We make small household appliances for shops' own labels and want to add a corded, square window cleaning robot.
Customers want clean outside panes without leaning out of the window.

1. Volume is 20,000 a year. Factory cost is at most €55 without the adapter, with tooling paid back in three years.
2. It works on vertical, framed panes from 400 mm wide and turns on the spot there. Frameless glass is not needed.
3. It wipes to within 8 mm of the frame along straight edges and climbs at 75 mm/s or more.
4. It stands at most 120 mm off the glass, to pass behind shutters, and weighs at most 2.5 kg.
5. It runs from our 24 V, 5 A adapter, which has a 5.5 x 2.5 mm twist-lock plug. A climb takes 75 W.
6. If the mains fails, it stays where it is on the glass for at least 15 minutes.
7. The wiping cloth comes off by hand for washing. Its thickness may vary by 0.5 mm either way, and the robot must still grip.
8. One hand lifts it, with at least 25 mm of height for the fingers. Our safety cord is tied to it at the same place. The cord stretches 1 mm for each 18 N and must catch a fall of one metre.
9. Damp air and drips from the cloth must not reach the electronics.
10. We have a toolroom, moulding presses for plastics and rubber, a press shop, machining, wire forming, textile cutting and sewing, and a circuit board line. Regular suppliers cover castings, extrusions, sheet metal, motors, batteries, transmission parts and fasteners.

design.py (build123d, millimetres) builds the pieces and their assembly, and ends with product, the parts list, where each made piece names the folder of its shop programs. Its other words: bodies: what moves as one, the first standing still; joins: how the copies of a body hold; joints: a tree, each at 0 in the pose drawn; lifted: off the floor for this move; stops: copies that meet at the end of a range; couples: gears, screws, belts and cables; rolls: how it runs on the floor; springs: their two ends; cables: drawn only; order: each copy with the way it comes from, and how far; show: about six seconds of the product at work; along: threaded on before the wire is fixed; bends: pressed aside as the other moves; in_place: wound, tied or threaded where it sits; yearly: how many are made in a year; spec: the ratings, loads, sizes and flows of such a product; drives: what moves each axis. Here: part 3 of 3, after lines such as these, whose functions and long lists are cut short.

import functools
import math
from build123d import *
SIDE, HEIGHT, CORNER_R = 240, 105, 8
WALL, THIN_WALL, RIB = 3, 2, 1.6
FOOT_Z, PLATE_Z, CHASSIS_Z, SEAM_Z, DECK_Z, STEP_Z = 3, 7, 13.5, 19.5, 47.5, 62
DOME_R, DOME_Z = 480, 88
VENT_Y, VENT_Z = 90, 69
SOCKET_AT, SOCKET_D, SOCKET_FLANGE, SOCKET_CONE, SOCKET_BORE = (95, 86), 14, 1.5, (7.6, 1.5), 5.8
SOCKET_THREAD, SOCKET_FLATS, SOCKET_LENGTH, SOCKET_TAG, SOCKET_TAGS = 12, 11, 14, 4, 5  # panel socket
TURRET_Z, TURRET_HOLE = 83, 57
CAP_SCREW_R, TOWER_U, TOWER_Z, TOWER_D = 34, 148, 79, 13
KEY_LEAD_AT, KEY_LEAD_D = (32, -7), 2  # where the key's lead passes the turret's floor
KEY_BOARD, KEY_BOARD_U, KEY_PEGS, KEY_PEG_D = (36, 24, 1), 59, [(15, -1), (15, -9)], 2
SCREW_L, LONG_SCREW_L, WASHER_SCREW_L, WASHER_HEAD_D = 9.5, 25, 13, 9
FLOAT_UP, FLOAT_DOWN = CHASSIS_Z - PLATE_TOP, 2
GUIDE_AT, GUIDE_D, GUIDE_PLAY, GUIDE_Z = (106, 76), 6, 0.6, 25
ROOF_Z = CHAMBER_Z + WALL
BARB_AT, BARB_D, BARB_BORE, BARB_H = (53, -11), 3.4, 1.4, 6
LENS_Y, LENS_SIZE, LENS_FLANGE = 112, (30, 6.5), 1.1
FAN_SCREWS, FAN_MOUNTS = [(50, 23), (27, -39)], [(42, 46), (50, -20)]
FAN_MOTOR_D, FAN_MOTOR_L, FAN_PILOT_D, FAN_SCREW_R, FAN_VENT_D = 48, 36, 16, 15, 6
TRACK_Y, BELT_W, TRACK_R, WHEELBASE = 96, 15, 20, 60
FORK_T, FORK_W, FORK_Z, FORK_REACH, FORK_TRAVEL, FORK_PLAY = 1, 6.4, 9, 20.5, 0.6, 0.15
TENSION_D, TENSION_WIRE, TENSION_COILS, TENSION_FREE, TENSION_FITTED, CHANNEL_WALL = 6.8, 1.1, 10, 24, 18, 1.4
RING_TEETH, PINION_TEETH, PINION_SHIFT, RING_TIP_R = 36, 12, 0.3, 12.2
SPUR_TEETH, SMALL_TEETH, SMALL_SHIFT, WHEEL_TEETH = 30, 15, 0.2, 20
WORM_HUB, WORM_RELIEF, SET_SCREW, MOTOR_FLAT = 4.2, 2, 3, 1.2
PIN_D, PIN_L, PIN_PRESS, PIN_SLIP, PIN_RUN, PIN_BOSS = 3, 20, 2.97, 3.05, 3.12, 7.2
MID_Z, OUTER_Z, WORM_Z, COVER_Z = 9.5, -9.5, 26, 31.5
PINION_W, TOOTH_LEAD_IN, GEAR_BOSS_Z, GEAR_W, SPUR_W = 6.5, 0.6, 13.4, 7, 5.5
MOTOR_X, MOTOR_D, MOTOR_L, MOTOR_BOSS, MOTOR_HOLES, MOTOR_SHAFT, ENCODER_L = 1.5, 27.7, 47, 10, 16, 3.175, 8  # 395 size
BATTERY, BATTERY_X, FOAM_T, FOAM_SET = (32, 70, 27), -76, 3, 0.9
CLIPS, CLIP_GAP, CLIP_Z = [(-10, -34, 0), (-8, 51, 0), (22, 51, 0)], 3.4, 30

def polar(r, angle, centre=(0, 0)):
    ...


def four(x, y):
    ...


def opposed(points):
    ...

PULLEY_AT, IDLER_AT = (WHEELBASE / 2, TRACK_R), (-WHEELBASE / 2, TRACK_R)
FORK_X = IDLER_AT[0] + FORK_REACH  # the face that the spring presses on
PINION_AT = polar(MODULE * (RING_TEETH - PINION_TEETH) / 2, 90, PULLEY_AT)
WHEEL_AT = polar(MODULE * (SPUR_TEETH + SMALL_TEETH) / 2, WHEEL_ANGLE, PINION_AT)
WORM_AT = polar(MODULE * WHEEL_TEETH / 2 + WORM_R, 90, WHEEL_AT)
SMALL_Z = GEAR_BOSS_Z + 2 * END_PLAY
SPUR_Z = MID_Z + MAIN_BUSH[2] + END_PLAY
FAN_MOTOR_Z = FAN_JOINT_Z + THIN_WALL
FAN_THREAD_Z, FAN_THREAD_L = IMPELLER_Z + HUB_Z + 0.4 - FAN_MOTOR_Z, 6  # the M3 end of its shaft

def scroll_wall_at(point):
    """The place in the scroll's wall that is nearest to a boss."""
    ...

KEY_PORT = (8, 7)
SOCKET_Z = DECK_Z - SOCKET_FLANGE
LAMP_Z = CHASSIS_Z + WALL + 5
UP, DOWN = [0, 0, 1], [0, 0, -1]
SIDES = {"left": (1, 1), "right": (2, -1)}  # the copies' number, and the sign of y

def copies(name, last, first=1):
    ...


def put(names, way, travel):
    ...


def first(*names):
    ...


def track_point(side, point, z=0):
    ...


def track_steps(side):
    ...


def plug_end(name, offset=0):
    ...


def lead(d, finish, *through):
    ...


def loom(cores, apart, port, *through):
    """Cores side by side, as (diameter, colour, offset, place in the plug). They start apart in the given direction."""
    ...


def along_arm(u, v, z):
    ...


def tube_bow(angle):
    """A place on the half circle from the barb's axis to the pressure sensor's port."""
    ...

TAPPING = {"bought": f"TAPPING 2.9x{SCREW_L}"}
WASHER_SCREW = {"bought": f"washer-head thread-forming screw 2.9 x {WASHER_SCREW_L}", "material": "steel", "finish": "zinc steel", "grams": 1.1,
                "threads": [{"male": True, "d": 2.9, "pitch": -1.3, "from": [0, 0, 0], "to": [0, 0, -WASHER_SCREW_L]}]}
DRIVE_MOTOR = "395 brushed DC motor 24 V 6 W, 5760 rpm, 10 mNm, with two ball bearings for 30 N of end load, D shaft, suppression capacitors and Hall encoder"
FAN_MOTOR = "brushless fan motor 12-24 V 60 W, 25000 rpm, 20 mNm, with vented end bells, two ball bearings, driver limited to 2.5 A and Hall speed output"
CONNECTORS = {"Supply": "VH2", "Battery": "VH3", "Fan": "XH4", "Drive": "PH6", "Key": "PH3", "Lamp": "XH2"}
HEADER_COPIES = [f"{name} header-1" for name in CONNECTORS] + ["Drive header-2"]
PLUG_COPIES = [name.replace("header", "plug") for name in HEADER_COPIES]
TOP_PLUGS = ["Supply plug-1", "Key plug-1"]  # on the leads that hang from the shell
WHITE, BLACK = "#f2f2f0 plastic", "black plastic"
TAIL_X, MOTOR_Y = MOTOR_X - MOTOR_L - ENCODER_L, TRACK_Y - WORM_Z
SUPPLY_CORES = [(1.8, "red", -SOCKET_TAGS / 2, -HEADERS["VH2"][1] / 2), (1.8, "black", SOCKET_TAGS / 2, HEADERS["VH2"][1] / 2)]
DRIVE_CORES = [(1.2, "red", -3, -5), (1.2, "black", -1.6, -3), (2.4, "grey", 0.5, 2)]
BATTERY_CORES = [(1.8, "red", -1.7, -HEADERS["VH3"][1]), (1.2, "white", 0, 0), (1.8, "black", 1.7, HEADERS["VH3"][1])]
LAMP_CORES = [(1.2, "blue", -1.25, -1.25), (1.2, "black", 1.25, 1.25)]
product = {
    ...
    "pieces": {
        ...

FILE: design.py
        "Socket nut": {"bought": "panel nut M12x1, 15 across flats", "material": "brass", "finish": "nickel", "grams": 2,
                       "threads": [{"male": False, "d": SOCKET_THREAD, "pitch": 1, "from": [0, 0, 0], "to": [0, 0, 3]}]},
        "Track belt": {"bought": "T5-230 polyurethane timing belt with steel cords, 15 wide", "material": "TPU", "finish": "#303030 rubber", "grams": 8},
        "Status lamp": {"bought": "LED 3", "finish": "blue plastic"},
        "Fan motor": {"bought": FAN_MOTOR, "material": "steel", "finish": "zinc steel", "grams": 215,
                      "threads": [{"male": False, "d": 3, "pitch": 0.5, "from": [*polar(FAN_SCREW_R, a), 0], "to": [*polar(FAN_SCREW_R, a), 5.5]}
                                  for a in (0, 120, 240)]},
        "Fan rotor": {"bought": FAN_MOTOR, "material": "steel", "finish": "steel", "grams": 60,
                      "threads": [{"male": True, "d": 3, "pitch": 0.5, "from": [0, 0, FAN_THREAD_Z], "to": [0, 0, FAN_THREAD_Z - FAN_THREAD_L]}]},
        "Drive motor": {"bought": DRIVE_MOTOR, "material": "steel", "finish": "zinc steel", "grams": 74,
                        "threads": [{"male": False, "d": 2.5, "pitch": 0.45, "from": [0, s * MOTOR_HOLES / 2, 0], "to": [0, s * MOTOR_HOLES / 2, -5]}
                                    for s in (1, -1)]},
        "Drive rotor": {"bought": DRIVE_MOTOR, "material": "steel", "finish": "steel", "grams": 38},
        "Battery": {"bought": "lithium polymer battery 14.8 V 1.1 Ah, with protection, balancing and thermistor", "finish": "blue plastic", "grams": 120},
        "Pressure sensor": {"bought": "XGZP6859D pressure sensor, -10 kPa, 3.3 V", "finish": BLACK, "grams": 0.5},
        **{f"{name} {part}": {"bought": f"JST {kind[:2]} {kind[2]}-pin {part}", "material": "PA6", "finish": "white plastic", "grams": 0.5}
           for name, kind in CONNECTORS.items() for part in ("header", "plug")},
        "Grommet": {"bought": "rubber grommet 5 x 7 x 10", "material": "rubber", "finish": "black rubber", "grams": 0.3},
        "Grommet sleeve": {"bought": "brass spacer 3.2 x 5 x 6", "material": "brass", "finish": "brass", "grams": 0.6},
        "Main bush": {"bought": "ISO 2795 sintered bronze bush 5 x 9 x 4", "material": "sintered bronze", "finish": "bronze", "grams": 1.1},
        "Tail bush": {"bought": "ISO 2795 sintered bronze bush 3 x 6 x 4", "material": "sintered bronze", "finish": "bronze", "grams": 0.6},
        "Axle pin": {"bought": f"ISO2338 {PIN_D}x{PIN_L}"},
        "Worm screw, thread lock": {"bought": f"ISO4026 M{SET_SCREW}x{SET_SCREW}"},
        "Impeller washer": {"bought": "ISO7089 M3"},
        "Impeller nut": {"bought": "ISO10511 M3"},
        "Fan motor screw, thread lock": {"bought": "ISO7045 M3x6"},
        "Motor screw, thread lock": {"bought": "ISO7045 M2.5x5"},

        "Handle cover screw": {"bought": "TAPPING 2.2x6.5"},
        "Strap screw": {"bought": "TAPPING 2.2x6.5"},
        "Case screw": {"bought": f"TAPPING 2.9x{LONG_SCREW_L}"},
        "Post screw": {"bought": f"TAPPING 3.9x{LONG_SCREW_L}"},
        **{f"{name} screw": WASHER_SCREW for name in ("Guide", "Fan mount", "Handle")},
        **{f"{name} screw": TAPPING for name in ("Fan lid", "Gear cover", "Track shell", "Track mount", "Clamp", "Board")}},
    "bodies": {
        "chassis": ["Chassis-1"],
        "wiping plate": ["Wiping plate-1", "Hook tape-1", "Pad cloth-1", "Pad foam-1", "Pad backing-1", "Outer hem-1", "Window hem-1", *copies("Guide screw", 4)],
        "impeller": ["Fan rotor-1", "Impeller-1", "Impeller shroud-1", "Impeller washer-1", "Impeller nut-1"],
        **{f"{side} {body}": names for side, (k, _) in SIDES.items() for body, names in {
            "pulley": [f"Drive pulley-{k}", f"Pulley half-{3 * k - 2}"], "idler": copies("Pulley half", 3 * k, 3 * k - 1),
            "fork": [f"Idler fork-{k}", f"Axle pin-{3 * k - 1}"], "pinion": [f"Pinion shaft-{k}", f"Spur gear-{k}"],
            "worm wheel": [f"Worm wheel-{k}"], "rotor": [f"Drive rotor-{k}", f"Worm-{k}", f"Worm screw, thread lock-{k}"]}.items()}},
    "joins": [
        ["Handle cover-1", "Handle-1", "glue"],  # solvent-bonded along its lips
        ["Badge-1", "Handle-1", "glue"], ["Key board-1", "Handle-1", "glue"], ["Status lens-1", "Chassis-1", "glue"],
        ["Status lamp-1", "Status lens-1", "glue"], ["Collar seal-1", "Chassis-1", "press"], ["Battery foam-1", "Chassis-1", "glue"],
        ["Hook tape-1", "Wiping plate-1", "glue"],
        ["Pad backing-1", "Hook tape-1", "sew"],
        ["Pad foam-1", "Pad cloth-1", "glue"], ["Pad backing-1", "Pad foam-1", "glue"],
        *[["Outer hem-1", layer, "sew"] for layer in ("Pad cloth-1", "Pad backing-1")],
        *[["Window hem-1", layer, "sew"] for layer in ("Pad cloth-1", "Pad foam-1")],
        ["Impeller shroud-1", "Impeller-1", "weld"],  # by ultrasound, as a shear joint of the blades in their grooves
        ["Impeller-1", "Fan rotor-1", "press"],
        *[[name, "Main board-1", "solder"] for name in HEADER_COPIES + ["Pressure sensor-1"]],
        *[[a, b, "press"] for a, b in zip(PLUG_COPIES, HEADER_COPIES)],  # held by their contacts and friction locks, and pulled by hand
        *[join for k in (1, 2) for join in (
            [f"Main bush-{k}", f"Inner track shell-{k}", "press"], [f"Tail bush-{k}", f"Gear cover-{k}", "press"],
            *[[f"Axle pin-{pin}", f"Inner track shell-{k}", "press"] for pin in (3 * k - 2, 3 * k)], [f"Spur gear-{k}", f"Pinion shaft-{k}", "press"],
            [f"Pulley half-{3 * k - 2}", f"Drive pulley-{k}", "press"], [*copies("Pulley half", 3 * k, 3 * k - 1), "press"],
            [f"Motor strap-{k}", f"Drive motor-{k}", "clamp"], [f"Track tread-{k}", f"Track belt-{k}", "overmould"])]],
    "joints": [
        *[{"name": f"{side} tension", "type": "slide", "on": "chassis", "moves": f"{side} fork", "at": track_point(side, IDLER_AT), "axis": [-s, 0, 0],
           "range": [-FORK_TRAVEL, FORK_TRAVEL]} for side, (_, s) in SIDES.items()],
        *[{"name": f"{side} {name}", "type": "hinge", "on": f"{side} fork" if name == "idler" else "chassis", "moves": f"{side} {body}", "at": track_point(side, point, z), "axis": axis}
          for side in SIDES for name, body, point, z, axis in (
              ("drive", "pulley", PULLEY_AT, 0, [0, 1, 0]), ("idler", "idler", IDLER_AT, 0, [0, 1, 0]),
              ("pinion", "pinion", PINION_AT, SPUR_Z, [0, 1, 0]), ("worm wheel", "worm wheel", WHEEL_AT, SMALL_Z + GEAR_W, [0, 1, 0]),
              ("motor", "rotor", WORM_AT, WORM_Z, [1, 0, 0]))],
        {"name": "fan", "type": "hinge", "on": "chassis", "moves": "impeller", "at": [0, 0, FAN_MOTOR_Z], "axis": UP},
        {"name": "float", "type": "slide", "on": "chassis", "moves": "wiping plate", "at": [0, 0, PLATE_Z], "axis": UP,
         "range": [-FLOAT_DOWN, FLOAT_UP], "lifted": True}],  # the plate drops to its stop when the robot is lifted off the glass
    "stops": [{"joint": "float", "at": -FLOAT_DOWN, "between": ["Guide screw-1", "Chassis-1"]},
              {"joint": "float", "at": FLOAT_UP, "between": ["Wiping plate-1", "Chassis-1"]},
              *[{"joint": f"{side} tension", "at": end * FORK_TRAVEL, "between": [f"Idler fork-{k}", f"Inner track shell-{k}"]}
                for side, (k, _) in SIDES.items() for end in (1, -1)]],
    "bends": [["Collar seal-1", "Wiping plate-1"]],  # its inner band is fast in the plate's groove, and goes with it
    "springs": [*[{"copy": f"Plate spring-{k}", "from": ["wiping plate", [x, y, PLATE_Z + WALL]], "to": ["chassis", [x, y, GUIDE_Z - WALL]]}
                  for k, (x, y) in enumerate(four(*GUIDE_AT), 1)],
                *[{"copy": f"Tension spring-{k}", "from": [f"{side} fork", track_point(side, (FORK_X, TRACK_R))],
                   "to": ["chassis", track_point(side, (FORK_X + TENSION_FITTED, TRACK_R))]} for side, (k, _) in SIDES.items()]],
    # The motor drives worm wheel, pinion and pulley in turn; the train is listed from the pulley back
    "couples": [couple for side, (k, _) in SIDES.items() for couple in (
        *[{"follows": f"{side} idler", "drive": f"{side} drive", "between": halves, "belt": f"Track belt-{k}"}
          for halves in ([f"Pulley half-{3 * k - 1}", f"Drive pulley-{k}"], [f"Pulley half-{3 * k}", f"Pulley half-{3 * k - 2}"])],
        {"follows": f"{side} pinion", "drive": f"{side} drive", "ratio": RING_TEETH / PINION_TEETH, "between": [f"Pinion shaft-{k}", f"Drive pulley-{k}"]},
        {"follows": f"{side} worm wheel", "drive": f"{side} pinion", "ratio": -SPUR_TEETH / SMALL_TEETH, "between": [f"Worm wheel-{k}", f"Spur gear-{k}"]},
        {"follows": f"{side} motor", "drive": f"{side} worm wheel", "ratio": -WHEEL_TEETH, "between": [f"Worm-{k}", f"Worm wheel-{k}"]})],
    # 10 mNm through 120 to 1 at 39 % give 0.47 N m; climbing with a damp pad asks 0.37. The worm locks itself, so there is no brake
    "drives": [*[{"joint": f"{side} drive", "by": [f"Drive motor-{k}", f"Drive rotor-{k}"], "rated": 0.45, "peak": 0.8, "speed": 288}
                 for side, (k, _) in SIDES.items()],
               {"joint": "fan", "by": ["Fan motor-1", "Fan rotor-1"], "rated": 0.02, "peak": 0.025, "speed": 150000}],
    "rolls": {"along": [1, 0, 0], "wheels": [[f"{side} drive", f"Drive pulley-{k}"] for side, (k, _) in SIDES.items()]},
    # Rails: 24 V from a 5 A adapter, by the twist-lock socket and the VH2 plug, fused at 5 A. A climb takes 3.1 A (75 W): fan 2.5, drives 0.55, logic 0.05.
    #   With both bridges at their limit and the charger running it is 4.1 A. 3.3 V 0.3 A from the board's converter.
    #   System rail for fan and bridges: 23.5 V, or 19.6 V from the battery through its 5 A fuse, its latching switch and a step-up converter.
    #   Charger: 0.5 A, then 16.8 V; it fills the pack in under three hours.
    #   On the battery the tracks stop, and the fan holds 3.5 kPa at 20900 rpm, on 2.7 A from the pack, for about 22 minutes.
    # Fan motor: its own driver, which runs flat out if the PWM line is let go; four-core lead (supply, ground, PWM, speed) to the XH4 plug.
    # Drive motors: a DRV8231A bridge each, limited to 0.6 A; two wires and a four-core encoder lead (supply, ground, A, B) to the PH6 plugs.
    #   The controller reads each motor's current, and finds the window's frame by its rise and by the jolt. It is for framed glass only.
    # Battery: three wires (plus, thermistor, minus) to the VH3 plug. Touch key: three-core lead to the PH3 plug. Lamp: two wires to the XH2 plug.
    # The pressure sensor is on the main board and reaches the suction chamber by a silicone tube.
    # There is no stop button: a touch of the key pauses the tracks; only a long touch stops the fan and opens the battery's switch.
    "cables": [
        # The supply wires have a loop, so that the shell lifts far enough to unplug them
        *loom(SUPPLY_CORES, (1, 0, 0), "supply", ((*SOCKET_AT, SOCKET_Z - SOCKET_LENGTH - SOCKET_TAG), DOWN), ((SOCKET_AT[0], 95, 19.5), (0, 1, 0)),
              ((84, 105, 25), (-1, 0, 0.4)), ((71, 90, 31), (-0.2, -1, 0.2)), ((66, 68, 42), (-0.2, -1, 0.7)), ((67, 52, 53), (1, -0.8, 0.2))),
        lead(3, "black rubber", ((FAN_MOTOR_D / 2 + 2, 0, FAN_MOTOR_Z + FAN_MOTOR_L / 4), (1, 0, 0)), ((45, 5, 68), (1, 0.2, -0.5)),
             ((60, 7, 54), (0.6, 0, -1)), plug_end("fan")),
        *loom(DRIVE_CORES, DOWN, "left", ((TAIL_X, MOTOR_Y, WORM_AT[1]), (-1, 0, 0)), ((TAIL_X - 10, MOTOR_Y - 10, 34), (0, -1, -0.3)),
              ((TAIL_X, 51.5, 29), (1, 0, -0.2)), ((*CLIPS[1][:2], 26), (1, 0, 0)), ((*CLIPS[2][:2], 26), (1, 0, 0)),
              ((43, 55, 29), (1, 0, 0.6)), ((52, 53, 43), (0.2, -0.3, 1)), ((57, 43, 52), (1, -1, 0))),
        *loom(DRIVE_CORES, DOWN, "right", ((-TAIL_X, -MOTOR_Y, WORM_AT[1]), (1, 0, 0)), ((-TAIL_X + 15, -MOTOR_Y + 8, 45), (0.4, 1, 0.6)),
              ((64, -46, 50), (0, 1, 0))),
        *loom(BATTERY_CORES, DOWN, "battery", ((BATTERY_X + 11.5, -BATTERY[1] / 2, 35), (0, -1, 0)), ((BATTERY_X + 20, -43, 32), (1, 0, -0.3)),
              ((-40, -36, 28), (1, 0.3, -0.1)), ((*CLIPS[0][:2], 26), (1, 0, 0)), ((32, -33, 27), (1, 0, 0.3)), ((47, -33, 42), (0.3, 0, 1)), ((57, -28, 53), (1, 1, 0))),
        # The key's lead lies loosely round the fan motor and in a loop over the board, so that the shell can be lifted off and set aside.
        # Its upper end has a JST SH plug in the key board's header, which is not drawn
        lead(KEY_LEAD_D, "white rubber", (along_arm(KEY_BOARD_U + KEY_PORT[0] - 2.5, -KEY_PORT[1], 100), along_arm(-1, 0, 0)),
             (along_arm(41, KEY_LEAD_AT[1], 99), along_arm(-1, 0, -0.1)), *[(along_arm(*KEY_LEAD_AT, z), DOWN) for z in (88, TURRET_Z - WALL)],
             *[((*polar(CAP_SCREW_R, a), 71), (*polar(1, a + 90), 0)) for a in (145, 190, 235, 280)], ((32, -17, 71), (1, 1, 0)),
             ((48, -5, 67), (1, 0.3, -0.7)), ((62, 0, 56), (1, 0.4, -0.2)), ((86, 20, 54), (1, 0.3, 0)), ((96, 8, 52), (0, -1, 0)),
             ((74, -5.5, 50), (-1, -0.2, 0)), plug_end("key")),
        *loom(LAMP_CORES, (1, 0, 0), "lamp", ((0, LENS_Y, LAMP_Z + 4), UP), ((4, LENS_Y, 44), (0.5, 0, 1)), ((18, 108, 54), (1, -0.7, 0)),
              ((34, 90, 54.5), (0.6, -1, 0)), ((58, 56, 56), (0.6, -1, 0)), ((68, 31, 52), (-0.3, -1, -0.3))),
        lead(4, "clear", ((*BARB_AT, ROOF_Z + BARB_H), UP), *map(tube_bow, (180, 135, 90, 45, 0)))],  # its ends are pushed over barb and port
    "order": [
        first("Chassis-1"),
        {"group": "lamp", "steps": [first("Status lens-1"), put("Status lamp-1", UP, 10)]}, put("@lamp", UP, 20),
        {"group": "plate", "steps": [first("Wiping plate-1"), put("Collar seal-1", UP, 25), put(copies("Plate spring", 4), UP, 25)]},
        put("@plate", DOWN, 25),  # pushed to its stop, it seats the collar in the chassis
        put(copies("Guide screw", 4), UP, 30),
        *track_steps("left"), *track_steps("right"), put(copies("Track mount screw", 4), UP, 40),
        {"group": "impeller", "steps": [first("Impeller-1"), put("Impeller shroud-1", DOWN, 10)]},
        {"group": "fan", "steps": [
            first("Fan lid-1"), put(["Fan motor-1", "Fan rotor-1"], UP, 40), put(copies("Fan motor screw, thread lock", 3), DOWN, 25), put("@impeller", DOWN, 20),
            put("Impeller washer-1", DOWN, 12), put("Impeller nut-1", DOWN, 12),
            # Now the impeller is balanced on its own motor to G6.3 of ISO 21940, by trimming the lands on its rim
            put("Fan bowl-1", DOWN, 25), put(copies("Fan lid screw", 4), UP, 45),
            *[put(f"Grommet-{k}", [p - r for p, r in zip(point, scroll_wall_at(point))] + [0], 15) for k, point in enumerate(opposed(FAN_MOUNTS), 1)],
            put(copies("Grommet sleeve", 4), UP, 30), put("Inlet gasket-1", DOWN, 12)]},
        put("@fan", UP, 30), put(copies("Fan mount screw", 4), UP, 60),
        put("Battery foam-1", UP, 40), put("Battery-1", UP, 40), put("Battery clamp-1", UP, 40), put(copies("Clamp screw", 2), UP, 40),
        {"group": "main board", "steps": [first("Main board-1"), put(HEADER_COPIES + ["Pressure sensor-1"], UP, 10)]},
        put("@main board", UP, 40), put(copies("Board screw", 4), UP, 40),
        put([name for name in PLUG_COPIES if name not in TOP_PLUGS], UP, 15),
        {"group": "handle", "steps": [first("Handle-1"), put("Key board-1", DOWN, 25), put("Handle cover-1", DOWN, 55),
                                      put(copies("Handle cover screw", 2), DOWN, 15)]},
        {"group": "top", "steps": [first("Top shell-1"), put("@handle", UP, 55), put(copies("Handle screw", 3) + ["Post screw-1"], DOWN, 90),
                                   put("Supply socket-1", UP, 25), put("Socket nut-1", DOWN, 30)]},
        put(TOP_PLUGS, UP, 15), put("@top", UP, 85), put(copies("Case screw", 8), DOWN, 40), put("Badge-1", UP, 5), put("Hook tape-1", DOWN, 10),
        {"group": "pad", "steps": [first("Pad cloth-1"), put("Pad foam-1", UP, 5), put("Pad backing-1", UP, 5),
                                   {"put": ["Outer hem-1", "Window hem-1"], "in_place": "threaded"}]},  # sewn on
        put("@pad", DOWN, 10)],
    "show": [{"move": {"fan": 1440}, "seconds": 1, "steady": True},
             {"move": {"roll": 200, "fan": 4320}, "seconds": 2, "steady": True},
             {"move": {"roll": 0, "fan": 7200}, "seconds": 2, "steady": True},
             {"move": {"fan": 7920}, "seconds": 1}],
    "spec": {"size": [SIDE, SIDE, HEIGHT], "grams": 2230, "volts": 24, "watts": 75,
             "loads": [{"on": "Handle-1", "newtons": 900, "way": UP, "at": along_arm(90, 0, HEIGHT)},  # caught by a cord of 18 N/mm after a metre's fall
                       {"on": "Chassis-1", "newtons": 102, "way": DOWN, "at": [0, 0, ROOF_Z]}],  # suction of 5 kPa within the collar's arch
             "flows": [{"of": "air", "in": [0, 0, PLATE_Z - 3], "out": [0, s * (VENT_Y - 4), DOME_Z - 5], "bore": 2} for s in (1, -1)]},
}
